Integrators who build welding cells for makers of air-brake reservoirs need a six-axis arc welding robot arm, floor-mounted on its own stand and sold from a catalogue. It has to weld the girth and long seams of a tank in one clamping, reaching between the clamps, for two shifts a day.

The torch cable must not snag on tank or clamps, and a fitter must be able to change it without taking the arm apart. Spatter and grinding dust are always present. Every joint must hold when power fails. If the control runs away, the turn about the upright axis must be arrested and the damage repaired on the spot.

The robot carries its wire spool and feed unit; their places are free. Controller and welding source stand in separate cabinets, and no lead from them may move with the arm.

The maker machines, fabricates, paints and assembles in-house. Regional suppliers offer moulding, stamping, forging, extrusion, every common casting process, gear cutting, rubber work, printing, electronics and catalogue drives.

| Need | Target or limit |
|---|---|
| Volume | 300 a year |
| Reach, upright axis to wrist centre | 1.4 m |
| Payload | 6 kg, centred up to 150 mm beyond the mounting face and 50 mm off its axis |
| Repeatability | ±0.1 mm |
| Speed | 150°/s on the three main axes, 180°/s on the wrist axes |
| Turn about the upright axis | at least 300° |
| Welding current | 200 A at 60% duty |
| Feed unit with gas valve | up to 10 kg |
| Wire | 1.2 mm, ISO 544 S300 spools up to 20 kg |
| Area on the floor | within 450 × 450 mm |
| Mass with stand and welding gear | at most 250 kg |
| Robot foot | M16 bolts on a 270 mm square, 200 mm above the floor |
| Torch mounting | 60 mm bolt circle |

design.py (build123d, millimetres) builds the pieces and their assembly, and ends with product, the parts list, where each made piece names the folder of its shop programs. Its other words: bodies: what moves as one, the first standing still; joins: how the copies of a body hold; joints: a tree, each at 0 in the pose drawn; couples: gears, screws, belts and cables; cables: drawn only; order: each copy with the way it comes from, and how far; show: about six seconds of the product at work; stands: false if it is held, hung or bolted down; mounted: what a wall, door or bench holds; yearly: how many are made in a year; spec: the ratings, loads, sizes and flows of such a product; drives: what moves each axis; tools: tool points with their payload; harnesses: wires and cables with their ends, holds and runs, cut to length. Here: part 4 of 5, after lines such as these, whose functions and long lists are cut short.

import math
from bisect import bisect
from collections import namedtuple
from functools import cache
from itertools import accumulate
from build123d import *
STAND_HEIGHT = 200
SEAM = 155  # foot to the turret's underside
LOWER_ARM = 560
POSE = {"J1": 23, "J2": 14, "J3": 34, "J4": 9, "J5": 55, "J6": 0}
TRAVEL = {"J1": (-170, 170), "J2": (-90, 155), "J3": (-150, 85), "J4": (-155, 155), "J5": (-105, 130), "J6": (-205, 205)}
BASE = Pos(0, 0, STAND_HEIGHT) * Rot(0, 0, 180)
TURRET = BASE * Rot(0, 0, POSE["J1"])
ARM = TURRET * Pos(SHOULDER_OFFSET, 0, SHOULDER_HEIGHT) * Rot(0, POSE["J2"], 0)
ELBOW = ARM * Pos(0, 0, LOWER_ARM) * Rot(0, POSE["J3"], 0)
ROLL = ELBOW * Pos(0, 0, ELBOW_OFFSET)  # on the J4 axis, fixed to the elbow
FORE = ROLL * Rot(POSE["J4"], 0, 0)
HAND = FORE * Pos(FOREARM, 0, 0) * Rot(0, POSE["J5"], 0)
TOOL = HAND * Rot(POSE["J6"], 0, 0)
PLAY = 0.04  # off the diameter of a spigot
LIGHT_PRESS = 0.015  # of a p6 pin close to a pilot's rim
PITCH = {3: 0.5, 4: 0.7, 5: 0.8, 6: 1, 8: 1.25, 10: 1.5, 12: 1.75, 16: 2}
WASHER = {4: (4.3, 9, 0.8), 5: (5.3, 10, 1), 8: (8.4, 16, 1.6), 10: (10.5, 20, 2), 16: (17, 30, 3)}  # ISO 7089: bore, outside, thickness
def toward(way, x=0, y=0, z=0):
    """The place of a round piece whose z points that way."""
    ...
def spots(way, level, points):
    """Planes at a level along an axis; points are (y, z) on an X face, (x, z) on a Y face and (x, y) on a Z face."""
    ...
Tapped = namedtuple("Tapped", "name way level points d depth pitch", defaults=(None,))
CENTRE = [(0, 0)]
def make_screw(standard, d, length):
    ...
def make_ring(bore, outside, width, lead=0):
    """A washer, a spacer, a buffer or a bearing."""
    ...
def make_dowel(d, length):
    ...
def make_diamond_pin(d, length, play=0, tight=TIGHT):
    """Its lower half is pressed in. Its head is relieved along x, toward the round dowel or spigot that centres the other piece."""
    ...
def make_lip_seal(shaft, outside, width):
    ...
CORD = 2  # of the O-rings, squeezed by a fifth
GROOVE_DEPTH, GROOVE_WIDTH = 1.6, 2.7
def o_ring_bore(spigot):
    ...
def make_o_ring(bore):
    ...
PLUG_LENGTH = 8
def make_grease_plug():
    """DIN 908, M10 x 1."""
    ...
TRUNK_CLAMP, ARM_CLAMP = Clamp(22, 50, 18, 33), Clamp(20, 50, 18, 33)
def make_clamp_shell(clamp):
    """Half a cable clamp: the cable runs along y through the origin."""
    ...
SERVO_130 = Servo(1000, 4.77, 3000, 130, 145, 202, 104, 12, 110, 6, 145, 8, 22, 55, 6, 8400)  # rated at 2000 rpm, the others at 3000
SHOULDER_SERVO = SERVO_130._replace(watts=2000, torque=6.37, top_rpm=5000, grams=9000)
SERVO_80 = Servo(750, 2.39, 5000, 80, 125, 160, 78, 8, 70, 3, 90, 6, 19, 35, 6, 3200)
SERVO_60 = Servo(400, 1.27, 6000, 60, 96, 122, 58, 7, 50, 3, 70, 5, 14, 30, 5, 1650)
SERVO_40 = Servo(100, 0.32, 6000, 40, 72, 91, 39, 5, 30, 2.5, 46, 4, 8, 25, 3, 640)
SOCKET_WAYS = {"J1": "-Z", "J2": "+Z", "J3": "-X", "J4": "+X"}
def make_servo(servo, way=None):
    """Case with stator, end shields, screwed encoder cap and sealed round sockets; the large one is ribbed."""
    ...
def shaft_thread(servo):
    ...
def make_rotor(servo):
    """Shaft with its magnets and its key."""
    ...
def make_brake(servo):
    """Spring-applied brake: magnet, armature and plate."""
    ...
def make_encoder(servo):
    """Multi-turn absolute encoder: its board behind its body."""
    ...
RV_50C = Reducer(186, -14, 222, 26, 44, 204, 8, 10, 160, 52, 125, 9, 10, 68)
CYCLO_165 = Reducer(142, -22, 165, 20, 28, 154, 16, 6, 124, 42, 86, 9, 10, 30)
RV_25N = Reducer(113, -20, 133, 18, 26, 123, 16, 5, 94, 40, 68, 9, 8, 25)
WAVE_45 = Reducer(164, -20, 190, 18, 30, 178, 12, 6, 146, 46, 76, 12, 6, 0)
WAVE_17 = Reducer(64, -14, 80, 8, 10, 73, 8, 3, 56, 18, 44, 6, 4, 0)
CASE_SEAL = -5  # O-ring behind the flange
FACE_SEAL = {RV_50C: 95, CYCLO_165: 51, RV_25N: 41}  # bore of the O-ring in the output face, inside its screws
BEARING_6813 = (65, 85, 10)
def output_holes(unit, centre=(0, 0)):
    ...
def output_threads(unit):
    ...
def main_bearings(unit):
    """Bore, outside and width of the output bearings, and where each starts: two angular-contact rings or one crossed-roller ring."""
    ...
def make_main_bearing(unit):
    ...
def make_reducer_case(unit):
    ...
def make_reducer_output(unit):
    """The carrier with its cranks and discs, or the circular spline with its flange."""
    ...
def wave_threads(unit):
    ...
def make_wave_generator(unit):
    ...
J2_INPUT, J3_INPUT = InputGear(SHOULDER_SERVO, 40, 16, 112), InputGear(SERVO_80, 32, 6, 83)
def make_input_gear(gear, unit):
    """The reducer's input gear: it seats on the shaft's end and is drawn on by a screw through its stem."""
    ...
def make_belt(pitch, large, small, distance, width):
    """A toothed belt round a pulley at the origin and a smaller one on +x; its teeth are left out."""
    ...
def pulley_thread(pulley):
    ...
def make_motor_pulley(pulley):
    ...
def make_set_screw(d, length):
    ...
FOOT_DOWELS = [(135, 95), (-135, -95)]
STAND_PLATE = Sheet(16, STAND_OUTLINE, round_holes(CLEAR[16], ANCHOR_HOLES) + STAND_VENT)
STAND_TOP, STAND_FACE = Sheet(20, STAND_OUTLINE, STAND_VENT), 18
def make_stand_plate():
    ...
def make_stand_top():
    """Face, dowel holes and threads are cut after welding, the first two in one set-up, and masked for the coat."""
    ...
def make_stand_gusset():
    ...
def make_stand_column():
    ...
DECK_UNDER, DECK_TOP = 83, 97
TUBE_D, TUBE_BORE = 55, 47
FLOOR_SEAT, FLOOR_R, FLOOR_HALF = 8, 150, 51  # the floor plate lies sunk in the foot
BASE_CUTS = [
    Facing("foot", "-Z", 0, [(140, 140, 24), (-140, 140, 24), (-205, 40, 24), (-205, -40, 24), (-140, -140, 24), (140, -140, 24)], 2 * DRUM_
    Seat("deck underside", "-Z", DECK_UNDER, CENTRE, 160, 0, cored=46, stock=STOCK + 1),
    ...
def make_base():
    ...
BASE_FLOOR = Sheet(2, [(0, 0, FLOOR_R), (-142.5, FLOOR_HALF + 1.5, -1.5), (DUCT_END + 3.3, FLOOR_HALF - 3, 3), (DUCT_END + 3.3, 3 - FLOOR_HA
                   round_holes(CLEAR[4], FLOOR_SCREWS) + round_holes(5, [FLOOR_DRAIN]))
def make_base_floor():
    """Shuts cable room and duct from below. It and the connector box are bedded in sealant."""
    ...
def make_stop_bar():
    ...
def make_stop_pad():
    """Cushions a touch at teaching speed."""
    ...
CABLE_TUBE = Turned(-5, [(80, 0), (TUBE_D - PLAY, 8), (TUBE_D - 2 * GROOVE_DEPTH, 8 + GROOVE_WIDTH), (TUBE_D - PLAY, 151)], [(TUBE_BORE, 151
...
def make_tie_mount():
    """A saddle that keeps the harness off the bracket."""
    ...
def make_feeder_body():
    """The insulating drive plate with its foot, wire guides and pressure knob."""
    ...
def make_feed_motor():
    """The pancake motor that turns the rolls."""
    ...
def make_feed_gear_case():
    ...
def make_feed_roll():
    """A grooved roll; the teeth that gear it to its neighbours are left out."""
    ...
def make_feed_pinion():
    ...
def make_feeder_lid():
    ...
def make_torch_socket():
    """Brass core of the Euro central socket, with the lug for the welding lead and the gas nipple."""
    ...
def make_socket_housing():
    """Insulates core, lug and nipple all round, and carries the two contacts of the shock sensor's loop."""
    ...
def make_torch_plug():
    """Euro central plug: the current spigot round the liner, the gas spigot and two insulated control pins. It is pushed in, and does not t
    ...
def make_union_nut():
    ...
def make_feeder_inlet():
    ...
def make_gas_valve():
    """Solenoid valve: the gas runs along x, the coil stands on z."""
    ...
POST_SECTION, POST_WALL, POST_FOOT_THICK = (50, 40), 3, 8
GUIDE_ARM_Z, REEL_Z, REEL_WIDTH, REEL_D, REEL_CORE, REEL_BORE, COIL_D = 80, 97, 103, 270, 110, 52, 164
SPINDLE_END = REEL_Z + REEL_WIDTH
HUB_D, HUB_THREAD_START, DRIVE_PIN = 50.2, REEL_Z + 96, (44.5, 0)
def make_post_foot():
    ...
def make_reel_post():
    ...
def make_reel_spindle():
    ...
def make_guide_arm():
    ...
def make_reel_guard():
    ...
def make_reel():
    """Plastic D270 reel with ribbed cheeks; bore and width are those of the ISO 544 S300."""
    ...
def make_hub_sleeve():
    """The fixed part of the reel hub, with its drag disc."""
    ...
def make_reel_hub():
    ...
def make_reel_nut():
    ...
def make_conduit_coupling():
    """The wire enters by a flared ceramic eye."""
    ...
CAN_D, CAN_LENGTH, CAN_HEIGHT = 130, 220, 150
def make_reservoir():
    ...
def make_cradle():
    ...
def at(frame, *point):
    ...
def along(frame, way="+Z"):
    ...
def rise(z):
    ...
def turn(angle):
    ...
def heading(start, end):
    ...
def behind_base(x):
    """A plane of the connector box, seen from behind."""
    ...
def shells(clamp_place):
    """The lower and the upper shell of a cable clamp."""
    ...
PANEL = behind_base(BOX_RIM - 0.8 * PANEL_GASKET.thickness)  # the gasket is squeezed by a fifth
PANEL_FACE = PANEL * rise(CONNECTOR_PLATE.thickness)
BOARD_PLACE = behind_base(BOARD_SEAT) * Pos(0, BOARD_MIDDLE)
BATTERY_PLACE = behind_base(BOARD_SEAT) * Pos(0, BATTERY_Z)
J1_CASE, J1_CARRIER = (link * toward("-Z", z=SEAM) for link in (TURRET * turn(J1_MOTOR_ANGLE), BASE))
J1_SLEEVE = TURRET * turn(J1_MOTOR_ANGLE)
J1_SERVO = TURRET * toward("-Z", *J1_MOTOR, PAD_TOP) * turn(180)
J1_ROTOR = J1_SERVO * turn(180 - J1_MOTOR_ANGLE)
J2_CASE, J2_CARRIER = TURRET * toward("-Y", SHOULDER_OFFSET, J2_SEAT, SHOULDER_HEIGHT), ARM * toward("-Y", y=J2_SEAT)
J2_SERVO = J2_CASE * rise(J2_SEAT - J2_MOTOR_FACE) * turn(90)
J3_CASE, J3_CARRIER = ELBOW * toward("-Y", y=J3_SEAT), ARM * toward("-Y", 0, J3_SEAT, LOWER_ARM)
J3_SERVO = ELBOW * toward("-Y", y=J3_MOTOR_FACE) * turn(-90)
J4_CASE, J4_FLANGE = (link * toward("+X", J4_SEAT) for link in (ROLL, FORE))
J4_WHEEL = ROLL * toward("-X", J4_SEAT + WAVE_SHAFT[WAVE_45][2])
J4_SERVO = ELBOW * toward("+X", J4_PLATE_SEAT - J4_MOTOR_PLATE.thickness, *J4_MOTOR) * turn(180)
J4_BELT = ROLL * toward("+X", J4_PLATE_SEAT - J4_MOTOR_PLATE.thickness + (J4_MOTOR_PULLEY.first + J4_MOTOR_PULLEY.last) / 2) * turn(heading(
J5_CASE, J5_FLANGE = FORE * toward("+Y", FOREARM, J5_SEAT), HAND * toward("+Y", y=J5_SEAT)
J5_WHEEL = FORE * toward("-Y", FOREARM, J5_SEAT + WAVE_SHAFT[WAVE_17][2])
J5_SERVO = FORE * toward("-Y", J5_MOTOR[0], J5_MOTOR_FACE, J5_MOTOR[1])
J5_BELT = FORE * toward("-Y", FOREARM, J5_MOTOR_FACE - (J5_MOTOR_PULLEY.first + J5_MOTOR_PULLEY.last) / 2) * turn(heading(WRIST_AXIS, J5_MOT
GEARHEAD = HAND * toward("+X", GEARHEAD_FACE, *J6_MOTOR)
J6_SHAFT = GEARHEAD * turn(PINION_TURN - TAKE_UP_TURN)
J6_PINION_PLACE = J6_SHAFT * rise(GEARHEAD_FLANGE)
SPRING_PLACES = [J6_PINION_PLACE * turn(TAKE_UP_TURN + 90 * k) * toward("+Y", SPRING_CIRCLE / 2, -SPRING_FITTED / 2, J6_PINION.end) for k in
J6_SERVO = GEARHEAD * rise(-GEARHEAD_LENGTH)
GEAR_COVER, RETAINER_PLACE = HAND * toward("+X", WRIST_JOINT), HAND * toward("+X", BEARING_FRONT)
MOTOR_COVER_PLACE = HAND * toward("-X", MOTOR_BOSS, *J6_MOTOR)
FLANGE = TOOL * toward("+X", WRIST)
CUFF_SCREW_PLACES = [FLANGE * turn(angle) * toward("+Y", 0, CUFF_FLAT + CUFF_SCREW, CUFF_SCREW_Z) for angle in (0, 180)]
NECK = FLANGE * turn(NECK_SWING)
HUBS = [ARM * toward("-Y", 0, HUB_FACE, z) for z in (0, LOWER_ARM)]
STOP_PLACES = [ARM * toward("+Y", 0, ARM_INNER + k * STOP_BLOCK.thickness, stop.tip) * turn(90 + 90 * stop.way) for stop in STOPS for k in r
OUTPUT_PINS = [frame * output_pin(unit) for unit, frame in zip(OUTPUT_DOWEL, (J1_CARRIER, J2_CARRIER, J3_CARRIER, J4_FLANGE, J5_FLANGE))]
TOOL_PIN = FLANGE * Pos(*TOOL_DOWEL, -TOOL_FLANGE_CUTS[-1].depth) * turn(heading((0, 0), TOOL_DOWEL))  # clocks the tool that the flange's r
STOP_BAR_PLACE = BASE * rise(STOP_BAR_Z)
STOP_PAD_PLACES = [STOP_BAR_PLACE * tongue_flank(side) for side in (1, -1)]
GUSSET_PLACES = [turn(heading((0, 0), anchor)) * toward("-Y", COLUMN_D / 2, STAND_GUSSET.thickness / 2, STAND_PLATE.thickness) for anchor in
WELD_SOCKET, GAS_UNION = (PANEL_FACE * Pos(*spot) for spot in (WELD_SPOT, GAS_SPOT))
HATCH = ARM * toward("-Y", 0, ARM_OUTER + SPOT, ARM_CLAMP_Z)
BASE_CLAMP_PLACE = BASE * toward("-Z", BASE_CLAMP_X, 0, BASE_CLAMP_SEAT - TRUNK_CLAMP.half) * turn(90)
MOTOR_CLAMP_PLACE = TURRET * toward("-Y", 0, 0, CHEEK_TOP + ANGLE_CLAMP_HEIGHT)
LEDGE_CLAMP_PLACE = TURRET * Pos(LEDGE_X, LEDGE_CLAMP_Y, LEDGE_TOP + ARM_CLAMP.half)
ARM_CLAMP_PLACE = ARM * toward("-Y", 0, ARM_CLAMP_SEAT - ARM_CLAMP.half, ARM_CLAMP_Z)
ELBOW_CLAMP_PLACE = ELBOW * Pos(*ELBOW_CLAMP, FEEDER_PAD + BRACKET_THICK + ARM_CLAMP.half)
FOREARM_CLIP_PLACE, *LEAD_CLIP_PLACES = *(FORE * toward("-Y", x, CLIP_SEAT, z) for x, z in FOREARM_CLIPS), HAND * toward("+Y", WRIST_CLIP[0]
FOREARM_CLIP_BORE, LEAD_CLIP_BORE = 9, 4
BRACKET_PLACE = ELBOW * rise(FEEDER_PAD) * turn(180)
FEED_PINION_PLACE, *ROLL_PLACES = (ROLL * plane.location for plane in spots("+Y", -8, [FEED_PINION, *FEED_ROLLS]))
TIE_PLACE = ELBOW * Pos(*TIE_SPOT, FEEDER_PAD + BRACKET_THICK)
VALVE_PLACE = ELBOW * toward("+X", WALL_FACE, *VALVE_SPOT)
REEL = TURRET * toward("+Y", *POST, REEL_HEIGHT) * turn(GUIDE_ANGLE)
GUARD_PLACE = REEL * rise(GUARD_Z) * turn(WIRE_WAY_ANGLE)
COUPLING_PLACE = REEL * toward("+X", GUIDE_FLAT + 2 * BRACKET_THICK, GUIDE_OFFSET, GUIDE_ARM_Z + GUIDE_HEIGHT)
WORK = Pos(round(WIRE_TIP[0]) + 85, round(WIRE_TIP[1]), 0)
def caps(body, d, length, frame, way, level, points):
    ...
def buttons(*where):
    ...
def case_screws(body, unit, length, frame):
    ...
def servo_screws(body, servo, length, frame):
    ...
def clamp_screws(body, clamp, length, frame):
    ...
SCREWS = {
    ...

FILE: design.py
    "J1 pinion screw": buttons("J1 rotor", 6, 16, J1_ROTOR, "+Z", J1_PINION.end + PINION_WASHER[2], CENTRE),
    "J2 draw screw": caps("J2 rotor", 6, 70, J2_SERVO, "+Z", J2_INPUT.end, CENTRE),
    "J2 carrier screw": caps("lower arm", 10, 30, ARM, "-Y", HUB_WEB - WASHER[10][2], output_holes(CYCLO_165)),
    "J3 carrier screw": caps("lower arm", 8, 30, ARM, "-Y", HUB_WEB - WASHER[8][2], output_holes(RV_25N, ELBOW_AXIS)),
    "Hub cap screw": buttons("lower arm", 4, 8, ARM, "-Y", HUB_FACE - HUB_CAP.thickness, [(u, z + v) for z in (0, LOWER_ARM) for u, v in HUB_CAP_SCREWS]),
    "Hatch screw": buttons("lower arm", 4, 8, HATCH, "+Z", ARM_HATCH.thickness, HATCH_SCREWS),
    **{f"{axis} stop screw": buttons("lower arm", 6, length, ARM, "+Y", ARM_INNER + stop.layers * STOP_BLOCK.thickness - STOP_SINK, on_arm(stop, STOP_SCREWS))
       for axis, stop, length in (("J2", J2_STOP, 30), ("J3", J3_STOP, 16))},
    "Arm bond screw": caps("lower arm", 4, 8, ARM, "-Y", ARM_CLAMP_SEAT, [ARM_BOND]),
    "Arm clamp screw": clamp_screws("lower arm", ARM_CLAMP, 45, ARM_CLAMP_PLACE),
    "J3 draw screw": caps("J3 rotor", 6, 60, J3_SERVO, "+Z", J3_INPUT.end, CENTRE),
    "J3 case screw": case_screws("elbow", RV_25N, 30, J3_CASE),
    "J3 servo screw": servo_screws("elbow", SERVO_80, 20, J3_SERVO),
    "J4 case screw": case_screws("elbow", WAVE_45, 35, J4_CASE),
    "J4 servo screw": servo_screws("elbow", SERVO_60, 12, J4_SERVO),
    "J4 plate screw": caps("elbow", 5, 16, J4_SERVO, "-Z", -WASHER[5][2], J4_PLATE_SCREWS),
    "Front cover screw": buttons("elbow", 4, 12, ROLL, "+X", FRONT_SEAT + FRONT_COVER.thickness, FRONT_COVER_SCREWS),
    "Back cover screw": buttons("elbow", 4, 12, ROLL, "-X", BACK_SEAT - BACK_COVER.thickness, BACK_COVER_SCREWS),
    "Bracket screw": buttons("elbow", 6, 16, ELBOW, "+Z", FEEDER_PAD + BRACKET_THICK, BRACKET_SCREWS),
    "Feeder screw": caps("elbow", 6, 14, ROLL, "+Z", FEEDER_FOOT + 8, FEEDER_SCREWS),
    "Tie mount screw": buttons("elbow", 4, 10, TIE_PLACE, "+Z", TIE_FOOT, [(0, TIE_SCREW)]),
    "Valve screw": caps("elbow", 4, 8, VALVE_PLACE, "+Z", 3, VALVE_SCREWS),
    "Elbow clamp screw": clamp_screws("elbow", ARM_CLAMP, 45, ELBOW_CLAMP_PLACE),
    "J4 pulley screw": caps("J4 input", 4, 20, J4_WHEEL, "+Z", J4_PULLEY_CUTS[1].level, wave_threads(WAVE_45).points),
    "Root screw": caps("forearm", 6, 25, FORE, "+X", ROOT_FLOOR, ROOT_SCREWS),
    "J5 case screw": case_screws("forearm", WAVE_17, 16, J5_CASE),
    "J5 servo screw": servo_screws("forearm", SERVO_40, 10, J5_SERVO),
    "J5 plate screw": buttons("forearm", 4, 12, J5_SERVO, "+Z", J5_MOTOR_PLATE.thickness + WASHER[4][2], J5_PLATE_SCREWS),
    "Grommet screw": buttons("forearm", 4, 8, FORE, "-Y", BEAM_FLOOR - GROMMET_FLANGE, GROMMET_SCREWS),
    "Clip screw": buttons("forearm", 4, 6, FORE, "-Y", CLIP_SEAT - CLIP_THICK, FOREARM_CLIPS),
    "Forearm cover screw": caps("forearm", 3, 10, FORE, "-Y", COVER_SCREW_SEAT, FOREARM_COVER_SCREWS),
    "J5 pulley screw": buttons("J5 input", 3, 18, J5_WHEEL, "+Z", J5_TRACK[1] + J5_PULLEY_FLANGE.thickness, wave_threads(WAVE_17).points),
    "J5 output screw": caps("wrist", 4, 14, HAND, "+Y", WRIST_WEB, output_holes(WAVE_17)),
    "Wrist clip screw": buttons("wrist", 4, 6, HAND, "+Y", WRIST_WEB + CLIP_THICK, [WRIST_CLIP]),
    "Inner lid screw": buttons("wrist", 3, 6, HAND, "+Y", PLATE_INNER, INNER_LID_SCREWS),
    "Outer lid screw": buttons("wrist", 3, 6, HAND, "-Y", PLATE_OUTER + 0.5, OUTER_LID_SCREWS),
    "Gearhead screw": caps("wrist", 3, 12, GEARHEAD, "+Z", GEAR_FLOOR - GEARHEAD_FACE, GEARHEAD_SCREWS),
    "J6 servo screw": servo_screws("wrist", SERVO_40, 12, J6_SERVO),
    "Motor cover screw": caps("wrist", 3, 12, MOTOR_COVER_PLACE, "+Z", MOTOR_COVER.outside[0][1], MOTOR_COVER_SCREWS),
    "Gear cover screw": caps("wrist", 4, 16, GEAR_COVER, "+Z", GEAR_COVER_CUTS[3].level, GEAR_COVER_SCREWS),
    "J6 grease screw": buttons("wrist", 4, 8, GEAR_COVER, "+Z", GEAR_COVER_THICK, J6_GREASE),
    "Retainer screw": caps("wrist", 3, 10, RETAINER_PLACE, "+Z", RETAINER_CUTS[1].level, RETAINER_SCREWS),
    "J6 pinion screw": caps("J6 pinion", 4, 20, J6_PINION_PLACE, "+Z", J6_GEAR.end + J6_PINION_WASHER.thickness, PINION_SCREWS),
    "Spindle screw": caps("tool", 4, 30, FLANGE, "+Z", TOOL_FLANGE_CUTS[1].level, SPINDLE_SCREWS),
    "Mount screw": caps("tool", 4, 16, FLANGE, "+Z", TORCH_MOUNT_CUTS[1].level, TOOL_SCREWS),
    "Sensor screw": caps("tool", 4, 12, FLANGE, "+Z", MOUNT_FACE + 5, SENSOR_SCREWS),
}


def screws(name):
    kind = SCREWS[name]
    return [place * make_screw(kind.standard, kind.d, kind.length) for place in kind.places]


def washers(name):
    size = WASHER[SCREWS[name].d]
    return [place * rise(-size[2]) * make_ring(*size) for place in SCREWS[name].places]


def bearings(unit, frame):
    piece = make_main_bearing(unit)
    return [frame * rise(z) * piece for z in main_bearings(unit)[1]]


def each(piece, places):
    return [place * piece for place in places]


def on_feature(frame, cuts, name):
    """The places on the mouths of the features of that name."""
    return [frame * plane.location for cut in cuts if cut.name == name for plane in spots(cut.way, cut.level, cut.points)]


GREASE_PLUGS = [*on_feature(TURRET, TURRET_CUTS, "J1 fill"), *on_feature(TURRET, TURRET_CUTS, "J1 vent"), *on_feature(TURRET, TURRET_CUTS, "J2 fill"),
                *on_feature(ARM, ARM_CUTS, "grease drains"), *on_feature(ELBOW, ELBOW_CUTS, "J3 fill"), *on_feature(BASE, BASE_CUTS, "J1 drain")]
J4_SET_SCREW, = on_feature(J4_SERVO, [pulley_thread(J4_MOTOR_PULLEY)], "set screw")
J5_SET_SCREW, = on_feature(J5_SERVO, [pulley_thread(J5_MOTOR_PULLEY)], "set screw")

if __name__ == "__main__":
    assembly = Compound(children=[
        BASE * rise(-STAND_HEIGHT) * make_stand_plate(),  # Stand plate-1
        BASE * rise(-STAND_FACE) * make_stand_top(),  # Stand top-1
        *each(make_stand_gusset(), GUSSET_PLACES),  # Stand gusset
        rise(STAND_PLATE.thickness) * make_stand_column(),  # Stand column-1
        BASE * Pos(*FOOT_DOWELS[0], -12) * make_dowel(12, 24),  # Foot dowel-1
        BASE * Pos(*FOOT_DOWELS[1], -12) * turn(heading(*FOOT_DOWELS)) * make_diamond_pin(12, 24),  # Foot diamond pin-1
        BASE * make_base(),  # Base-1
        STOP_BAR_PLACE * make_stop_bar(),  # Stop bar-1
        *each(make_stop_pad(), STOP_PAD_PLACES),  # Stop pad
        BASE * rise(FLOOR_SEAT - BASE_FLOOR.thickness) * make_base_floor(),  # Base floor-1
        BASE * rise(DECK_UNDER) * make_cable_tube(),  # Cable tube-1
        BASE * rise(DECK_UNDER + CABLE_TUBE.outside[1][1] + GROOVE_WIDTH / 2) * make_o_ring(o_ring_bore(TUBE_D)),  # Tube O-ring-1
        *each(make_clamp_shell(TRUNK_CLAMP), shells(BASE_CLAMP_PLACE)),  # Base clamp
        BASE * make_connector_box(),  # Connector box-1
        BOARD_PLACE * make_encoder_board(),  # Encoder board-1
        BATTERY_PLACE * make_battery(),  # Battery-1
        BATTERY_PLACE * Pos(-STRAP_SPAN / 2, 0) * make_battery_strap(),  # Battery strap-1
        behind_base(BOX_RIM) * make_panel_gasket(),  # Panel gasket-1
        PANEL * make_connector_plate(),  # Connector plate-1
        PANEL_FACE * Pos(*SOCKET_SPOTS[0]) * make_panel_socket(SOCKET_PITCHES[0]),  # Power socket-1
        PANEL_FACE * Pos(*SOCKET_SPOTS[1]) * make_panel_socket(SOCKET_PITCHES[1]),  # Signal socket-1
        WELD_SOCKET * make_welding_socket(),  # Welding socket-1
        WELD_SOCKET * toward("-Z", z=-PANEL_THICK) * make_socket_nut(),  # Socket nut-1
        GAS_UNION * make_gas_union(),  # Gas union-1

        TURRET * make_turret(),  # Turret-1
        J1_CASE * make_reducer_case(RV_50C),  # J1 reducer case-1
        J1_CARRIER * make_reducer_output(RV_50C),  # J1 reducer carrier-1
        *bearings(RV_50C, J1_CASE),  # J1 main bearing
        J1_SLEEVE * make_input_sleeve(),  # J1 input sleeve-1
        *each(make_bearing_ring(BEARING_6813, True), [BASE * rise(LOWER_BEARING_Z), TURRET * rise(J1_BEARING_Z)]),  # Sleeve bearing outer
        *each(make_bearing_ring(BEARING_6813, False), [J1_SLEEVE * rise(z) for z in (LOWER_BEARING_Z, J1_BEARING_Z)]),  # Sleeve bearing inner
        J1_CASE * rise(CASE_SEAL) * make_o_ring(o_ring_bore(RV_50C.spigot)),  # J1 case O-ring-1
        J1_CARRIER * rise(RV_50C.face - GROOVE_DEPTH / 2) * make_o_ring(FACE_SEAL[RV_50C]),  # J1 carrier O-ring-1
        J1_SLEEVE * rise(J1_GEAR_Z) * make_centre_gear(),  # Centre gear-1
        *each(make_lip_seal(*TUBE_SEAL), [TURRET * toward("-Z", z=J1_SHOULDER + 1 + TUBE_SEAL[2]), TURRET * toward("-Z", *J1_MOTOR, PINION_SEAL_Z + PINION_SEAL[2])]),  # J1 lip seal
        TURRET * rise(J1_SHOULDER - WAVE_GAP) * make_wave_washer(),  # Wave washer-1
        TURRET * toward("-Z", *J1_STOP, SEAM) * make_stop_pin(),  # Stop pin-1
        *each(make_diamond_pin(6, 16, PLAY), OUTPUT_PINS[:4]),  # Output dowel
        TURRET * make_boot_collar(),  # Boot collar-1
        TURRET * make_cable_boot(),  # Cable boot-1
        TURRET * make_boot_tie(*BOOT_TIES["Collar tie"]),  # Collar tie-1
        TURRET * make_boot_tie(*BOOT_TIES["Neck tie"]),  # Neck tie-1
        J1_SERVO * make_servo(SERVO_130, SOCKET_WAYS["J1"]),  # J1 servo-1
        J1_ROTOR * make_rotor(SERVO_130),  # J1 rotor-1
        J1_SERVO * make_brake(SERVO_130),  # J1 brake-1
        J1_SERVO * make_encoder(SERVO_130),  # J1 encoder-1
        J1_ROTOR * make_j1_pinion(),  # J1 pinion-1
        J1_ROTOR * rise(J1_PINION.end) * make_ring(*PINION_WASHER),  # J1 pinion washer-1

        J2_CASE * make_reducer_case(CYCLO_165),  # J2 reducer case-1
        J2_CARRIER * make_reducer_output(CYCLO_165),  # J2 reducer carrier-1
        *bearings(CYCLO_165, J2_CASE),  # J2 main bearing
        J2_SERVO * make_input_gear(J2_INPUT, CYCLO_165),  # J2 input gear-1
        J2_CASE * rise(CASE_SEAL) * make_o_ring(o_ring_bore(CYCLO_165.spigot)),  # J2 case O-ring-1
        J2_CARRIER * rise(CYCLO_165.face - GROOVE_DEPTH / 2) * make_o_ring(FACE_SEAL[CYCLO_165]),  # J2 carrier O-ring-1
        J2_SERVO * rise(20) * make_lip_seal(*J2_SEAL),  # J2 lip seal-1
        J2_SERVO * make_servo(SHOULDER_SERVO, SOCKET_WAYS["J2"]),  # J2 servo-1
        J2_SERVO * make_rotor(SHOULDER_SERVO),  # J2 rotor-1
        J2_SERVO * make_brake(SHOULDER_SERVO),  # J2 brake-1
        J2_SERVO * make_encoder(SHOULDER_SERVO),  # J2 encoder-1
        *each(make_grease_plug(), GREASE_PLUGS),  # Grease plug
        TURRET * Pos(0, BRIDGE_SCREWS[0][1], CHEEK_TOP) * turn(-90) * make_clamp_angle(),  # Clamp angle-1
        MOTOR_CLAMP_PLACE * rise(-TRUNK_CLAMP.half - CLAMP_PACKER.thickness) * make_clamp_packer(),  # Clamp packer-1

        *each(make_clamp_shell(TRUNK_CLAMP), shells(MOTOR_CLAMP_PLACE)),  # Motor clamp
        *each(make_clamp_shell(ARM_CLAMP), shells(LEDGE_CLAMP_PLACE) + shells(ARM_CLAMP_PLACE) + shells(ELBOW_CLAMP_PLACE)),  # Arm clamp

        ARM * make_lower_arm(),  # Lower arm-1
        *each(make_hub_cap(), HUBS),  # Hub cap
        HATCH * make_arm_hatch(),  # Arm hatch-1
        *each(make_stop_block(), STOP_PLACES),  # Stop block
        *each(make_stop_sleeve(J2_STOP), [STOP_PLACES[0] * Pos(*point) for point in STOP_SCREWS]),  # J2 stop sleeve
        *each(make_stop_sleeve(J3_STOP), [STOP_PLACES[-1] * Pos(*point) for point in STOP_SCREWS]),  # J3 stop sleeve
        ARM * make_edge_trim(ARM_WINDOWS[0]),  # Lower edge trim-1
        ARM * make_edge_trim(ARM_WINDOWS[2]),  # Upper edge trim-1
        *each(make_blanking_screw(), on_feature(ARM, ARM_CUTS, "core vent")),  # Blanking screw

        ELBOW * make_elbow_housing(),  # Elbow housing-1
        J3_CASE * make_reducer_case(RV_25N),  # J3 reducer case-1
        J3_CARRIER * make_reducer_output(RV_25N),  # J3 reducer carrier-1
        *bearings(RV_25N, J3_CASE),  # J3 main bearing
        J3_SERVO * make_input_gear(J3_INPUT, RV_25N),  # J3 input gear-1
        J3_CASE * rise(CASE_SEAL) * make_o_ring(o_ring_bore(RV_25N.spigot)),  # J3 case O-ring-1
        J3_CARRIER * rise(RV_25N.face - GROOVE_DEPTH / 2) * make_o_ring(FACE_SEAL[RV_25N]),  # J3 carrier O-ring-1
        J3_SERVO * rise(9) * make_lip_seal(*J3_SEAL),  # J3 lip seal-1
        J3_SERVO * make_servo(SERVO_80, SOCKET_WAYS["J3"]),  # J3 servo-1
        J3_SERVO * make_rotor(SERVO_80),  # J3 rotor-1
        J3_SERVO * make_brake(SERVO_80),  # J3 brake-1
        J3_SERVO * make_encoder(SERVO_80),  # J3 encoder-1
        ELBOW * Pos(*GLAND_SPOT, GLAND_FACE) * make_gland(),  # Spare gland-1
        ELBOW * Pos(*EYE_SPOT, GLAND_FACE) * make_eye_bolt(),  # Lifting eye-1

        J4_CASE * make_reducer_case(WAVE_45),  # J4 reducer case-1
        J4_FLANGE * make_reducer_output(WAVE_45),  # J4 circular spline-1
        *bearings(WAVE_45, J4_CASE),  # J4 main bearing
        J4_CASE * make_wave_generator(WAVE_45),  # J4 wave generator-1
        J4_WHEEL * make_j4_pulley(),  # J4 pulley-1
        J4_BELT * make_belt(5, J4_TEETH, J4_MOTOR_PULLEY.teeth, math.dist(ROLL_AXIS, J4_MOTOR), 15),  # J4 belt-1
        J4_SERVO * make_j4_motor_plate(),  # J4 motor plate-1
        J4_SERVO * make_servo(SERVO_60, SOCKET_WAYS["J4"]),  # J4 servo-1
        J4_SERVO * make_rotor(SERVO_60),  # J4 rotor-1
        J4_SERVO * make_brake(SERVO_60),  # J4 brake-1
        J4_SERVO * make_encoder(SERVO_60),  # J4 encoder-1
        J4_SERVO * make_motor_pulley(J4_MOTOR_PULLEY),  # J4 motor pulley-1
        J4_SET_SCREW * make_set_screw(4, 8),  # J4 set screw-1
        ROLL * toward("+X", FRONT_SEAT) * make_front_cover(),  # Front cover-1
        ROLL * toward("+X", BACK_SEAT - BACK_COVER.thickness) * make_back_cover(),  # Back cover-1
        FORE * toward("-X", J4_OUTPUT + 3) * make_bore_liner(),  # Bore liner-1

        FORE * make_forearm(),  # Forearm-1
        FORE * make_forearm_cover(),  # Forearm cover-1
        *each(make_grease_plug(), on_feature(FORE, FOREARM_CUTS, "belt gauge port") + on_feature(ELBOW, ELBOW_CUTS, "pulley sight hole")),  # Gauge plug
        J5_CASE * make_reducer_case(WAVE_17),  # J5 reducer case-1
        J5_FLANGE * make_reducer_output(WAVE_17),  # J5 circular spline-1
        *bearings(WAVE_17, J5_CASE),  # J5 main bearing
        J5_CASE * make_wave_generator(WAVE_17),  # J5 wave generator-1
        J5_WHEEL * make_j5_pulley(),  # J5 pulley-1
        J5_WHEEL * rise(J5_TRACK[1]) * make_j5_pulley_flange(),  # J5 pulley flange-1
        J5_BELT * make_belt(3, J5_TEETH, J5_MOTOR_PULLEY.teeth, math.dist(WRIST_AXIS, J5_MOTOR), 9),  # J5 belt-1
        J5_SERVO * make_j5_motor_plate(),  # J5 motor plate-1
        J5_SERVO * make_servo(SERVO_40),  # J5 servo-1
        J5_SERVO * make_rotor(SERVO_40),  # J5 rotor-1
        J5_SERVO * make_brake(SERVO_40),  # J5 brake-1
        J5_SERVO * make_encoder(SERVO_40),  # J5 encoder-1
        J5_SERVO * make_motor_pulley(J5_MOTOR_PULLEY),  # J5 motor pulley-1
        J5_SET_SCREW * make_set_screw(3, 4),  # J5 set screw-1
        FORE * make_forearm_grommet(),  # Forearm grommet-1
        FOREARM_CLIP_PLACE * make_p_clip(FOREARM_CLIP_BORE),  # Forearm clip-1
        *each(make_p_clip(LEAD_CLIP_BORE), LEAD_CLIP_PLACES),  # Lead clip

        HAND * make_wrist_body(),  # Wrist body-1
        HAND * toward("-Y", y=J5_OUTPUT + 2) * make_wrist_sleeve(),  # Wrist sleeve-1
        HAND * toward("-Y", y=PLATE_INNER) * make_wrist_inner_lid(),  # Wrist inner lid-1
        HAND * toward("-Y", y=PLATE_OUTER + 2) * make_wrist_outer_lid(),  # Wrist outer lid-1
        GEARHEAD * make_gearhead_case(),  # J6 gearhead case-1
        J6_SHAFT * make_gearhead_output(),  # J6 gearhead output-1
        J6_SERVO * make_gearhead_input(),  # J6 gearhead input-1
        J6_SERVO * make_servo(SERVO_40),  # J6 servo-1
        J6_SERVO * make_rotor(SERVO_40),  # J6 rotor-1
        J6_SERVO * make_brake(SERVO_40),  # J6 brake-1
        J6_SERVO * make_encoder(SERVO_40),  # J6 encoder-1
        MOTOR_COVER_PLACE * make_motor_cover(),  # Motor cover-1
        J6_PINION_PLACE * make_j6_pinion(),  # J6 pinion-1
        J6_PINION_PLACE * turn(2 * TAKE_UP_TURN) * make_j6_take_up_gear(),  # J6 take up gear-1
        *each(make_take_up_spring(), SPRING_PLACES),  # Take up spring
        J6_PINION_PLACE * rise(J6_GEAR.end) * make_j6_pinion_washer(),  # J6 pinion washer-1
        HAND * toward("+X", GEAR_FLOOR - SPINDLE_SEAL[2]) * make_lip_seal(*SPINDLE_SEAL),  # Spindle lip seal-1
        TOOL * toward("+X", J6_GEAR_X) * make_j6_gear(),  # J6 gear-1
        GEAR_COVER * Pos(*GEAR_COVER_DOWELS[0], -5.5) * make_dowel(4, 12),  # Wrist dowel-1
        *each(make_diamond_pin(4, 10, PLAY, LIGHT_PRESS), [OUTPUT_PINS[4], TOOL_PIN]),  # Wrist diamond pin
        GEAR_COVER * Pos(*GEAR_COVER_DOWELS[1], -6) * turn(heading(*GEAR_COVER_DOWELS)) * make_diamond_pin(4, 12),  # Cover diamond pin-1
        GEAR_COVER * make_gear_cover(),  # Gear cover-1
        HAND * toward("+X", BEARING_BACK) * make_bearing_ring(CROSSED_ROLLER, True),  # J6 bearing outer-1
        TOOL * toward("+X", BEARING_BACK) * make_bearing_ring(CROSSED_ROLLER, False),  # J6 bearing inner-1
        RETAINER_PLACE * make_bearing_retainer(),  # Bearing retainer-1
        HAND * toward("-X", BEARING_FRONT + RETAINER_THICK) * make_lip_seal(*FLANGE_SEAL),  # Flange lip seal-1
        FLANGE * make_tool_flange(),  # Tool flange-1

        FLANGE * make_torch_mount(),  # Torch mount-1
        FLANGE * make_cable_cuff(),  # Cable cuff-1
        *each(make_set_screw(6, CUFF_SCREW), CUFF_SCREW_PLACES),  # Cuff screw
        FLANGE * make_shock_sensor(),  # Shock sensor-1
        FLANGE * make_torch_body(),  # Torch body-1
        NECK * make_torch_neck(),  # Torch neck-1
        NECK * NECK_END * make_gas_nozzle(),  # Gas nozzle-1
        NECK * NECK_END * make_contact_tip(),  # Contact tip-1
        BRACKET_PLACE * make_feeder_bracket(),  # Feeder bracket-1
        TIE_PLACE * make_tie_mount(),  # Tie mount-1
        ROLL * make_feeder_body(),  # Feeder body-1
        ROLL * make_feed_motor(),  # Feed motor-1
        ROLL * make_feed_gear_case(),  # Feed gear case-1
        *each(make_feed_roll(), ROLL_PLACES),  # Feed roll
        FEED_PINION_PLACE * make_feed_pinion(),  # Feed pinion-1
        ROLL * make_feeder_lid(),  # Feeder lid-1
        ROLL * toward("-X", FEEDER_BACK) * make_feeder_inlet(),  # Feeder inlet-1
        ROLL * make_torch_socket(),  # Torch socket-1
        ROLL * make_socket_housing(),  # Socket housing-1
        ROLL * toward("+X", SOCKET_END) * make_torch_plug(),  # Torch plug-1
        ROLL * toward("+X", SOCKET_END) * make_union_nut(),  # Union nut-1
        VALVE_PLACE * make_gas_valve(),  # Gas valve-1

        TURRET * Pos(*POST, PAD_TOP) * make_post_foot(),  # Post foot-1
        TURRET * Pos(*POST, PAD_TOP + POST_FOOT_THICK) * make_reel_post(),  # Reel post-1
        REEL * make_reel_spindle(),  # Reel spindle-1
        REEL * rise(GUIDE_ARM_Z) * make_guide_arm(),  # Guide arm-1
        COUPLING_PLACE * make_conduit_coupling(),  # Conduit coupling-1
        GUARD_PLACE * make_reel_guard(),  # Reel guard-1
        REEL * make_hub_sleeve(),  # Hub sleeve-1
        REEL * rise(SPINDLE_END) * make_ring(8.4, 28, 2),  # Hub washer-1
        REEL * make_reel_hub(),  # Reel hub-1
        REEL * rise(REEL_Z) * make_reel(),  # Reel-1
        REEL * rise(REEL_Z + 6) * make_ring(REEL_CORE, COIL_D, REEL_WIDTH - 12),  # Wire coil-1
        REEL * rise(SPINDLE_END) * make_reel_nut(),  # Reel nut-1
        WORK * make_cradle(),  # Cradle-1
        WORK * rise(CAN_HEIGHT) * make_reservoir(),  # Reservoir-1

        *washers("Foot bolt"),  # Foot washer
        *washers("J2 carrier screw"),  # J2 carrier washer
        *washers("J3 carrier screw"),  # J3 carrier washer
        *washers("J4 plate screw"),  # J4 plate washer
        *washers("J5 plate screw"),  # J5 plate washer
        *screws("Foot bolt"),  # Foot bolt
        *screws("J1 carrier screw"),  # J1 carrier screw
        *screws("Tube screw"),  # Tube screw
        *screws("Base clamp screw"),  # Base clamp screw
        *screws("Box screw"),  # Box screw
        *screws("Base earth screw"),  # Base earth screw
        *screws("Board screw"),  # Board screw
        *screws("Strap screw"),  # Strap screw
        *screws("Panel screw"),  # Panel screw
        *screws("Socket screw"),  # Socket screw
        *screws("Earth screw"),  # Earth screw
        *screws("J1 case screw"),  # J1 case screw
        *screws("Base bond screw"),  # Base bond screw
        *screws("Floor screw"),  # Floor screw
        *screws("Stop bar screw"),  # Stop bar screw
        *screws("J1 servo screw"),  # J1 servo screw
        *screws("J2 case screw"),  # J2 case screw
        *screws("J2 servo screw"),  # J2 servo screw
        *screws("Angle screw"),  # Angle screw
        *screws("Motor clamp screw"),  # Motor clamp screw
        *screws("Ledge clamp screw"),  # Ledge clamp screw
        *screws("Post screw"),  # Post screw
        *screws("Guard screw"),  # Guard screw
        *screws("Hub screw"),  # Hub screw
        *screws("Centre gear screw"),  # Centre gear screw
        *screws("J1 pinion screw"),  # J1 pinion screw
        *screws("J2 draw screw"),  # J2 draw screw
        *screws("J2 carrier screw"),  # J2 carrier screw
        *screws("J3 carrier screw"),  # J3 carrier screw
        *screws("Hub cap screw"),  # Hub cap screw
        *screws("Hatch screw"),  # Hatch screw
        *screws("J2 stop screw"),  # J2 stop screw
        *screws("J3 stop screw"),  # J3 stop screw
        *screws("Arm bond screw"),  # Arm bond screw
        *screws("Arm clamp screw"),  # Arm clamp screw
        *screws("J3 draw screw"),  # J3 draw screw
        *screws("J3 case screw"),  # J3 case screw
        *screws("J3 servo screw"),  # J3 servo screw
        *screws("J4 case screw"),  # J4 case screw
        *screws("J4 servo screw"),  # J4 servo screw
        *screws("J4 plate screw"),  # J4 plate screw
        *screws("Front cover screw"),  # Front cover screw
        *screws("Back cover screw"),  # Back cover screw
        *screws("Bracket screw"),  # Bracket screw
        *screws("Feeder screw"),  # Feeder screw
        *screws("Tie mount screw"),  # Tie mount screw
        *screws("Valve screw"),  # Valve screw
        *screws("Elbow clamp screw"),  # Elbow clamp screw
        *screws("J4 pulley screw"),  # J4 pulley screw
        *screws("Root screw"),  # Root screw
        *screws("J5 case screw"),  # J5 case screw
        *screws("J5 servo screw"),  # J5 servo screw
        *screws("J5 plate screw"),  # J5 plate screw
        *screws("Grommet screw"),  # Grommet screw
        *screws("Clip screw"),  # Clip screw
        *screws("Forearm cover screw"),  # Forearm cover screw
        *screws("J5 pulley screw"),  # J5 pulley screw
        *screws("J5 output screw"),  # J5 output screw
        *screws("Wrist clip screw"),  # Wrist clip screw
        *screws("Inner lid screw"),  # Inner lid screw
        *screws("Outer lid screw"),  # Outer lid screw
        *screws("Gearhead screw"),  # Gearhead screw
        *screws("J6 servo screw"),  # J6 servo screw
        *screws("Motor cover screw"),  # Motor cover screw
        *screws("Gear cover screw"),  # Gear cover screw
        *screws("J6 grease screw"),  # J6 grease screw
        *screws("Retainer screw"),  # Retainer screw
        *screws("J6 pinion screw"),  # J6 pinion screw
        *screws("Spindle screw"),  # Spindle screw
        *screws("Mount screw"),  # Mount screw
        *screws("Sensor screw"),  # Sensor screw
    ])


# ================================================================ bill of pieces
ORANGE, BEIGE, BLACK = "#e8602a paint", "#b9a887 paint", "#1c1d20 paint"
IRON, CAST_ALUMINIUM, ALUMINIUM, SHEET_ALUMINIUM = "cast iron", "aluminium A356", "aluminium 6061-T6", "aluminium 5052-H32"
STEEL, SHEET_STEEL, ALLOY_STEEL = "mild steel S235", "steel DC01", "alloy steel 42CrMo4"
MADE = {
    "Stand plate": (STEEL, "#2f4a44 paint"), "Stand column": (STEEL, "#2f4a44 paint"),
    "Base": (IRON, ORANGE), "Turret": (IRON, ORANGE), "Lower arm": (CAST_ALUMINIUM, ORANGE),
    "Connector box": (CAST_ALUMINIUM, ORANGE), "Elbow housing": (CAST_ALUMINIUM, ORANGE), "Forearm": (CAST_ALUMINIUM, ORANGE),
    "Forearm cover": (CAST_ALUMINIUM, ORANGE), "Wrist body": (CAST_ALUMINIUM, ORANGE),
    "Cable tube": ("steel C45", "blackened steel"), "Encoder board": ("FR4", "green plastic"), "Battery strap": (SHEET_STEEL, "zinc steel"),
    "Panel gasket": ("rubber NBR", "black rubber"), "Connector plate": (STEEL, BEIGE), "Clamp angle": (STEEL, "zinc steel"),
    "Centre gear": (ALLOY_STEEL, "steel"), "J1 pinion": (ALLOY_STEEL, "steel"), "J6 gear": (ALLOY_STEEL, "steel"), "J6 pinion": (ALLOY_STEEL, "steel"),
    "Hub cap": (SHEET_STEEL, ORANGE), "Arm hatch": (SHEET_STEEL, ORANGE), "Stop block": ("TPU", "#d9531f rubber"),
    "Front cover": (SHEET_ALUMINIUM, ORANGE), "Back cover": (SHEET_ALUMINIUM, ORANGE), "Wrist inner lid": (SHEET_ALUMINIUM, ORANGE), "Wrist outer lid": (SHEET_ALUMINIUM, ORANGE),
    "J4 pulley": (ALUMINIUM, "aluminium"), "J5 pulley": (ALUMINIUM, "aluminium"), "J4 motor plate": (STEEL, "blackened steel"), "J5 motor plate": (STEEL, "blackened steel"),
    "Bore liner": ("acetal (POM)", "black plastic"), "Wrist sleeve": ("acetal (POM)", "white plastic"),
    "Gear cover": (ALUMINIUM, ORANGE), "Motor cover": (ALUMINIUM, ORANGE), "Bearing retainer": ("steel C45", "blackened steel"),
    "Tool flange": (ALLOY_STEEL, "blackened steel"), "Torch mount": (ALUMINIUM, "aluminium"), "Feeder bracket": (STEEL, BLACK),
    "Post foot": (STEEL, BEIGE), "Reel post": (STEEL, BEIGE), "Reel spindle": (STEEL, BEIGE), "Guide arm": (STEEL, BEIGE), "Reel guard": ("PC", "clear"),
    "Forearm grommet": ("PA12", "black plastic"), "Base floor": (SHEET_STEEL, "zinc steel"), "Clamp packer": (STEEL, "zinc steel"), "Stop pin": (ALLOY_STEEL, "blackened steel"),
    "J6 take up gear": (ALLOY_STEEL, "steel"), "Take up spring": ("spring steel", "steel"), "J6 pinion washer": (SHEET_STEEL, "blackened steel"),
    "Stand top": (STEEL, "#2f4a44 paint"), "Stand gusset": (STEEL, "#2f4a44 paint"), "J5 pulley flange": (SHEET_STEEL, "zinc steel"),
    "Stop bar": ("structural steel S355", "zinc steel"), "Stop pad": ("rubber NBR", "black rubber"), "Boot collar": ("steel C45", "blackened steel"),
}


def bought(name, finish, grams=None, threads=(), **more):
    return {"bought": name, "finish": finish, **({"grams": round(grams)} if grams else {}), **({"threads": list(threads)} if threads else {}), **more}


def tapped(*holes):
    return [{"male": False, "d": hole.d, "pitch": hole.pitch or PITCH[hole.d], "from": list(plane.origin), "to": list(plane.origin - plane.z_dir * hole.depth)}
            for hole in holes for plane in spots(hole.way, hole.level, hole.points)]


def stud(d, pitch, start, end):
    return [{"male": True, "d": d, "pitch": pitch, "from": [0, 0, start], "to": [0, 0, end]}]


SERVOS = {"J1": SERVO_130, "J2": SHOULDER_SERVO, "J3": SERVO_80, "J4": SERVO_60, "J5": SERVO_40, "J6": SERVO_40}
RATIO = {"J1": 32.54, "J2": 121, "J3": 126, "J4": 51, "J5": 101, "J6": 50}  # a strain wave unit gives one more than its name when its circular spline turns
STAGE = {"J1": J1_GEAR.teeth / J1_PINION.teeth, "J2": 1, "J3": 1, "J4": J4_TEETH / J4_MOTOR_PULLEY.teeth, "J5": J5_TEETH / J5_MOTOR_PULLEY.teeth, "J6": J6_GEAR.teeth / J6_PINION.teeth}
DRAG = {"J4": 1.5}  # N m that the large J4 unit takes at its input with no load; its efficiency is that of the rest
EFFICIENCY = {"J1": 0.8, "J2": 0.8, "J3": 0.8, "J4": 0.85, "J5": 0.65, "J6": 0.6}
GEAR_LIMIT = {"J1": (490, 1225), "J2": (500, 1250), "J3": (245, 612), "J4": (120, 350), "J5": (31, 70), "J6": (9, 30)}  # rated and peak N m of the gearing
SPEED = {"J1": 171, "J2": 171, "J3": 171, "J4": 294, "J5": 206, "J6": 520}  # the servos then run at 2970, 3450, 3590, 5000, 5550 and 5780 rpm


def servo_pieces(axis):
    servo = SERVOS[axis]
    name = f"{axis} AC servo motor {servo.frame} frame 200 V {servo.watts} W {servo.torque} N m, {servo.top_rpm} rpm at most, with 24 V brake and absolute encoder"
    return {f"{axis} servo": bought(name, BLACK, 0.69 * servo.grams, material="aluminium"), f"{axis} rotor": bought(name, "steel", 0.2 * servo.grams, tapped(shaft_thread(servo))),
            f"{axis} brake": bought(name, "zinc steel", 0.09 * servo.grams), f"{axis} encoder": bought(name, "green plastic", 0.02 * servo.grams)}


def cycloidal_pieces(axis, unit, size, grams, driven, threads=()):
    name = f"cycloidal reducer {size}, ratio {RATIO[axis]}"
    return {f"{axis} reducer case": bought(name, "blackened steel", 0.33 * grams), f"{axis} reducer carrier": bought(name, "steel", 0.54 * grams, tapped(output_threads(unit))),
            f"{axis} main bearing": bought(name, "chrome", 0.035 * grams), f"{axis} {driven}": bought(name, "steel", 0.06 * grams, threads),
            **{f"{axis} {part} O-ring": {"bought": f"ORING {bore}x{CORD}"} for part, bore in (("case", o_ring_bore(unit.spigot)), ("carrier", FACE_SEAL[unit]))}}


def strain_wave_pieces(axis, unit, size, grams):
    name = f"hollow strain wave reducer unit size {size}, ratio {RATIO[axis] - 1}, greased, with gap seals on its input"
    return {f"{axis} reducer case": bought(name, "blackened steel", 0.35 * grams), f"{axis} circular spline": bought(name, "steel", 0.4 * grams, tapped(output_threads(unit))),
            f"{axis} main bearing": bought(name, "chrome", 0.05 * grams), f"{axis} wave generator": bought(name, "steel", 0.2 * grams, tapped(wave_threads(unit)))}


def lip_seal(size):
    return bought("lip seal FKM {} x {} x {}".format(*size), "#5a3527 rubber", material="rubber FKM")


def diamond_pin(d, length):
    return bought(f"diamond locating dowel pin {d} x {length}, hardened and ground, with press-fit shank", "steel")


GEARHEAD_NAME = f"strain wave gearbox size 14 with output flange, free of backlash, ratio {RATIO['J6']}"
TORCH_NAME = "robot MIG torch 350 A, 22 degree neck, with insulating shock sensor"
FEEDER_NAME = "four-roll MIG feed unit with gearbox and motor 24 V 80 W"
PLUG_NAME = "Euro central plug of the torch cable, 350 A, with two control pins and captive union nut"
HUB_NAME, REEL_NAME = "reel hub for ISO 544 spools, with drag brake and drive pin", "reel of welding wire ER70S-6, 1.2 mm"
PIECES = {
    **{name: {"folder": name.lower().replace(" ", "_"), "material": material, "finish": finish} for name, (material, finish) in MADE.items()},
    **{name: {"bought": f"{kind.standard} M{kind.d}x{kind.length}"} for name, kind in SCREWS.items()},
    **{name: piece for axis in SERVOS for name, piece in servo_pieces(axis).items()},
    **cycloidal_pieces("J1", RV_50C, "RV-50C", 14600, "input sleeve", tapped(SLEEVE_THREADS)),
    **cycloidal_pieces("J2", CYCLO_165, "165 across, 500 N m", 6800, "input gear"),
    **cycloidal_pieces("J3", RV_25N, "RV-25N", 3800, "input gear"),
    **strain_wave_pieces("J4", WAVE_45, 45, 5200),
    **strain_wave_pieces("J5", WAVE_17, 17, 640),
    "J6 gearhead case": bought(GEARHEAD_NAME, "aluminium", 260, tapped(*GEARHEAD_THREADS)),
    "J6 gearhead output": bought(GEARHEAD_NAME, "steel", 100, tapped(GEARHEAD_END)),
    "J6 gearhead input": bought(GEARHEAD_NAME, "steel", 50),
    "Sleeve bearing outer": bought("ball bearing 6813, 65 x 85 x 10", "steel", 70), "Sleeve bearing inner": bought("ball bearing 6813, 65 x 85 x 10", "steel", 60),
    "J6 bearing outer": bought("crossed roller bearing RA6008, 60 x 76 x 8", "steel", 45), "J6 bearing inner": bought("crossed roller bearing RA6008, 60 x 76 x 8", "steel", 45),
    "J1 lip seal": lip_seal(TUBE_SEAL), "J2 lip seal": lip_seal(J2_SEAL), "J3 lip seal": lip_seal(J3_SEAL),
    "Tube O-ring": {"bought": f"ORING {o_ring_bore(TUBE_D)}x{CORD}"}, "Spindle lip seal": lip_seal(SPINDLE_SEAL), "Flange lip seal": lip_seal(FLANGE_SEAL),
    "J4 belt": bought("toothed belt HTD 530-5M-15", "black rubber", material="rubber"), "J5 belt": bought("toothed belt HTD 843-3M-9", "black rubber", material="rubber"),
    "J4 motor pulley": bought("flanged pulley HTD 30-5M-15, keyed bore 14", "aluminium", 85, tapped(pulley_thread(J4_MOTOR_PULLEY))),
    "J5 motor pulley": bought("flanged pulley HTD 25-3M-9, keyed bore 8", "aluminium", 14, tapped(pulley_thread(J5_MOTOR_PULLEY))),
    "J4 set screw": {"bought": "ISO4026 M4x8"}, "J5 set screw": {"bought": "ISO4026 M3x4"}, "Cuff screw": {"bought": f"ISO4026 M6x{CUFF_SCREW}"},
    "Foot washer": {"bought": "ISO7089 M16"}, "J4 plate washer": {"bought": "ISO7089 M5"}, "J5 plate washer": {"bought": "ISO7089 M4"},
    "J2 carrier washer": {"bought": "ISO7089 M10"}, "J3 carrier washer": {"bought": "ISO7089 M8"},
    "Foot dowel": {"bought": "ISO2338 12x24"}, "Wrist dowel": {"bought": "ISO2338 4x12"},
    "Output dowel": diamond_pin(6, 16), "Cover diamond pin": diamond_pin(4, 12), "Wrist diamond pin": diamond_pin(4, 10),
    "J1 pinion washer": bought("shaft end washer {} x {} x {}".format(*PINION_WASHER), "blackened steel"), "Foot diamond pin": diamond_pin(12, 24),
    "Hub washer": bought("shaft end washer 8.4 x 28 x 2", "zinc steel"),
    "Wave washer": bought("wave spring washer {} x {} x {}, free height {}".format(*WAVE_WASHER, WAVE_FREE), "blackened steel", material="spring steel", flexible=True),
    **{f"{which} edge trim": bought(f"self-adhesive edge trim EPDM for a 9 mm wall, {length} long", "black rubber", material="rubber EPDM") for which, length in (("Lower", 300), ("Upper", 272))},
    "J2 stop sleeve": bought("spacer sleeve 6.2 x 8 x 20", "zinc steel"), "J3 stop sleeve": bought("spacer sleeve 6.2 x 8 x 8", "zinc steel"),
    "Grease plug": bought("screw plug DIN 908 M10x1", "zinc steel", threads=stud(10, 1, 0, -PLUG_LENGTH)),
    "Gauge plug": bought("screw plug DIN 908 M10x1, brass", "brass", threads=stud(10, 1, 0, -PLUG_LENGTH)),
    "Blanking screw": bought("flanged blanking screw M10x8, yellow zinc", "brass", threads=stud(10, 1.5, 0, -8)),
    "Spare gland": bought("cable gland M16 with blanking insert", "#55524c plastic", 10, stud(16, 1.5, 0, -8)),
    "Lifting eye": bought("lifting eye bolt DIN 580 M10", "zinc steel", 110, stud(10, 1.5, 0, -17)),
    **{name: bought(f"cable clamp shell DIN 3015, bore {clamp.bore}", "black plastic", material="PP") for name, clamp in (("Base clamp", TRUNK_CLAMP), ("Arm clamp", ARM_CLAMP), ("Motor clamp", TRUNK_CLAMP))},
    "Forearm clip": bought(f"P-clip {FOREARM_CLIP_BORE}", "white plastic", material="PA6"), "Lead clip": bought(f"P-clip {LEAD_CLIP_BORE}", "white plastic", material="PA6"),
    "Tie mount": bought("screw-on cable tie mount", "white plastic", material="PA6"),
    "Battery": bought("lithium battery pack 3.6 V ER17505 with leads", "#5a3a9a plastic", 28),
    "Power socket": bought("heavy-duty panel socket 16B, mixed insert: 6 poles 690 V 40 A, 36 poles 250 V 10 A, and earth", "aluminium", 240),
    "Signal socket": bought("heavy-duty panel socket 10B, 42 poles 250 V 10 A, coded", "aluminium", 190),

    "Welding socket": bought("insulated welding panel socket 50-70, 300 A, with square neck and terminal boot", "black plastic", 90, stud(WELD_THREAD, 1.5, 0.5 - PANEL_THICK, -14), material="PA6-GF30"),
    "Socket nut": bought("insulating flanged back nut M24x1.5", "black plastic", 6, tapped(Tapped("bore", "+Z", WELD_NUT, CENTRE, WELD_THREAD, WELD_NUT, 1.5)), material="PA6-GF30"),
    "Cable boot": bought("wrap-round spatter boot of silicone-coated glass cloth, 200 long", "black rubber", material="silicone"),
    **{name: bought(f"stainless cable tie 4.6 x {length}", "steel", material="stainless steel 304", flexible=True) for name, length in zip(BOOT_TIES, (300, 150))},
    "Gas union": bought("bulkhead push-in union 6 mm", "brass", 18, stud(12, 1, 0, -4)),
    "Shock sensor": bought(TORCH_NAME, "#6f6a5e paint", 650), "Torch body": bought(TORCH_NAME, "#3a3a3c paint", 380), "Torch neck": bought(TORCH_NAME, "chrome", 200),
    "Gas nozzle": bought(TORCH_NAME, "copper", 90), "Contact tip": bought(TORCH_NAME, "copper", 30),
    "Feeder body": bought(FEEDER_NAME, "black plastic", 600), "Feed motor": bought(FEEDER_NAME, "#8d8a80 paint", 1700), "Feed gear case": bought(FEEDER_NAME, "black plastic", 400),
    "Feed roll": bought(FEEDER_NAME, "steel", 75), "Feed pinion": bought(FEEDER_NAME, "steel", 25), "Feeder lid": bought(FEEDER_NAME, "clear", 50), "Feeder inlet": bought(FEEDER_NAME, "zinc steel", 70),
    "Torch socket": bought(FEEDER_NAME, "brass", 220, [{"male": True, "d": 33, "pitch": 2, "from": [SOCKET_END - 10, 0, 0], "to": [SOCKET_END, 0, 0]}]),
    "Socket housing": bought(FEEDER_NAME, "black plastic", 30, material="PA6-GF30"),
    "Torch plug": bought(PLUG_NAME, "black plastic", 120), "Union nut": bought(PLUG_NAME, "black plastic", 30, tapped(Tapped("thread", "-Z", -10, CENTRE, 33, 14, 2))),
    "Cable cuff": bought("swaged torch end of the coaxial torsion torch cable, 350 A, with insulated power pin and two control pins", "steel", 140),
    "Gas valve": bought("gas solenoid valve 24 V 5 W", "#4a4030 paint", 140),
    "Conduit coupling": bought("insulating quick coupling for wire conduit, with ceramic inlet", "black plastic", 40, stud(12, 1, 0, -6)),
    "Hub sleeve": bought(HUB_NAME, "black plastic", 80), "Reel hub": bought(HUB_NAME, "#3c3a38 plastic", 200, stud(48, 3, SPINDLE_END + 14, HUB_THREAD_START)),
    "Reel nut": bought("reel nut M48x3", "#3c3a38 plastic", 60, tapped(Tapped("bore", "+Z", 14, CENTRE, 48, 14, 3))),
    "Reel": bought(REEL_NAME, "#bfae90 plastic", 650), "Wire coil": bought(REEL_NAME, "copper", 6600),
    "Cradle": bought("welding cradle", "#2f4a44 paint", 2600, prop=True), "Reservoir": bought("brake reservoir, tacked", "steel", 2500, prop=True),
}


# ================================================================ bodies and joints
def copies(name, *numbers):
    """The copies of a piece: those numbered, or a whole set of screws, or the only one."""
    return [f"{name}-{k}" for k in numbers or range(1, len(SCREWS[name].places) + 1 if name in SCREWS else 2)]


def one_each(name, screws_name):
    """The washers or sleeves of a set of screws."""
    return copies(name, *range(1, len(SCREWS[screws_name].places) + 1))


def ones(*names):
    return [f"{name}-1" for name in names]


def stator(axis):
    return ones(f"{axis} servo", f"{axis} brake", f"{axis} encoder")


def cycloidal_case(axis):
    return ones(f"{axis} reducer case", f"{axis} case O-ring") + copies(f"{axis} main bearing", 1, 2)


FEEDER = ones("Feeder body", "Feed motor", "Feed gear case", "Feeder inlet", "Torch socket", "Socket housing")
TORCH = ones("Shock sensor", "Torch body", "Torch neck", "Gas nozzle", "Contact tip")
BODIES = {
    "base": ones("Base", "J1 reducer carrier"),
    "turret": ones("Turret", "Stop pin", "Wave washer", "Boot collar", "Cable boot", *BOOT_TIES, "Clamp packer")
    + ones("J2 lip seal", "Clamp angle", "Post foot", "Reel post", "Reel spindle", "Guide arm", "Conduit coupling", "Reel guard", "Hub sleeve", "Hub washer")
    + cycloidal_case("J1") + cycloidal_case("J2") + stator("J1") + stator("J2") + copies("Sleeve bearing outer", 2) + copies("J1 lip seal", 1, 2)
    + copies("Grease plug", 1, 2, 3) + copies("Motor clamp", 1, 2) + copies("Arm clamp", 1, 2),
    "lower arm": ones("Lower arm", "Arm hatch", "J2 reducer carrier", "J2 carrier O-ring", "J3 reducer carrier", "J3 carrier O-ring") + copies("Hub cap", 1, 2)
    + ones("Lower edge trim", "Upper edge trim") + copies("Output dowel", 2, 3) + copies("Stop block", 1, 2, 3) + copies("Blanking screw", 1, 2) + copies("Grease plug", 4, 5) + copies("Arm clamp", 3, 4)
    + one_each("J2 carrier washer", "J2 carrier screw") + one_each("J3 carrier washer", "J3 carrier screw") + copies("J2 stop sleeve", 1, 2) + copies("J3 stop sleeve", 1, 2),
    "elbow": ones("Elbow housing", "J3 lip seal", "Spare gland", "J4 reducer case", "J4 main bearing", "J4 belt", "J4 motor plate", "Front cover", "Back cover", "Feeder bracket", "Tie mount", "Feeder lid", "Torch plug", "Gas valve")
    + cycloidal_case("J3") + stator("J3") + stator("J4") + FEEDER + ones("Union nut", "Lifting eye") + copies("Gauge plug", 2) + copies("Grease plug", 6) + copies("Arm clamp", 5, 6) + copies("J4 plate washer", 1, 2, 3, 4),
    "forearm": ones("Forearm", "Forearm cover", "Gauge plug", "J4 circular spline", "Bore liner", "J5 reducer case", "J5 main bearing", "J5 belt", "J5 motor plate", "Forearm clip", "Forearm grommet")
    + copies("Output dowel", 4) + copies("Lead clip", 1, 2) + stator("J5") + copies("J5 plate washer", 1, 2, 3),
    "wrist": ones("Wrist body", "J5 circular spline", "Wrist sleeve", "Wrist inner lid", "Wrist outer lid", "J6 gearhead case", "Motor cover", "Spindle lip seal", "Gear cover",
                  "J6 bearing outer", "Bearing retainer", "Flange lip seal", "Wrist dowel", "Cover diamond pin") + stator("J6") + copies("Wrist diamond pin", 1) + copies("Lead clip", 3),
    "tool": ones("Tool flange", "J6 gear", "J6 bearing inner", "Torch mount", "Cable cuff") + copies("Cuff screw", 1, 2) + TORCH + copies("Wrist diamond pin", 2),
    "J1 sleeve": ones("J1 input sleeve", "Centre gear") + copies("Sleeve bearing inner", 1, 2),
    "J1 rotor": ones("J1 rotor", "J1 pinion", "J1 pinion washer"),
    "J2 rotor": ones("J2 rotor", "J2 input gear"),
    "J3 rotor": ones("J3 rotor", "J3 input gear"),
    "J4 input": ones("J4 wave generator", "J4 pulley"),
    "J4 rotor": ones("J4 rotor", "J4 motor pulley", "J4 set screw"),
    "J5 input": ones("J5 wave generator", "J5 pulley", "J5 pulley flange"),
    "J5 rotor": ones("J5 rotor", "J5 motor pulley", "J5 set screw"),
    "J6 pinion": ones("J6 gearhead output", "J6 pinion", "J6 take up gear", "J6 pinion washer") + copies("Take up spring", 1, 2, 3, 4),
    "J6 rotor": ones("J6 rotor", "J6 gearhead input"),
    "feed": ones("Feed pinion"),
    **{f"roll {k}": copies("Feed roll", k) for k in (1, 2, 3, 4)},
    "reel": ones("Reel hub", "Reel", "Wire coil", "Reel nut"),
}
for screw_name, screw_set in SCREWS.items():
    BODIES[screw_set.body] += copies(screw_name)


def hinge(name, on, moves, place, axis=None):
    travel = {"range": [end - POSE[name] for end in TRAVEL[name]]} if name in TRAVEL else {}
    return {"name": name, "type": "hinge", "on": on, "moves": moves, "at": at(place), "axis": axis or along(place), **travel}


def drive(axis):
    torque, most = ((times * SERVOS[axis].torque * STAGE[axis] - DRAG.get(axis, 0)) * RATIO[axis] * EFFICIENCY[axis] for times in (1, 3))
    rated, peak = GEAR_LIMIT[axis]
    return {"joint": axis, "by": ones(f"{axis} servo", f"{axis} rotor"), "rated": int(min(torque, rated)), "peak": int(min(most, peak)), "speed": SPEED[axis], "brake": True}


AXES = {"J1": along(TURRET), "J2": along(ARM, "+Y"), "J3": along(ELBOW, "+Y"), "J4": along(FORE, "+X"), "J5": along(HAND, "+Y"), "J6": along(TOOL, "+X")}
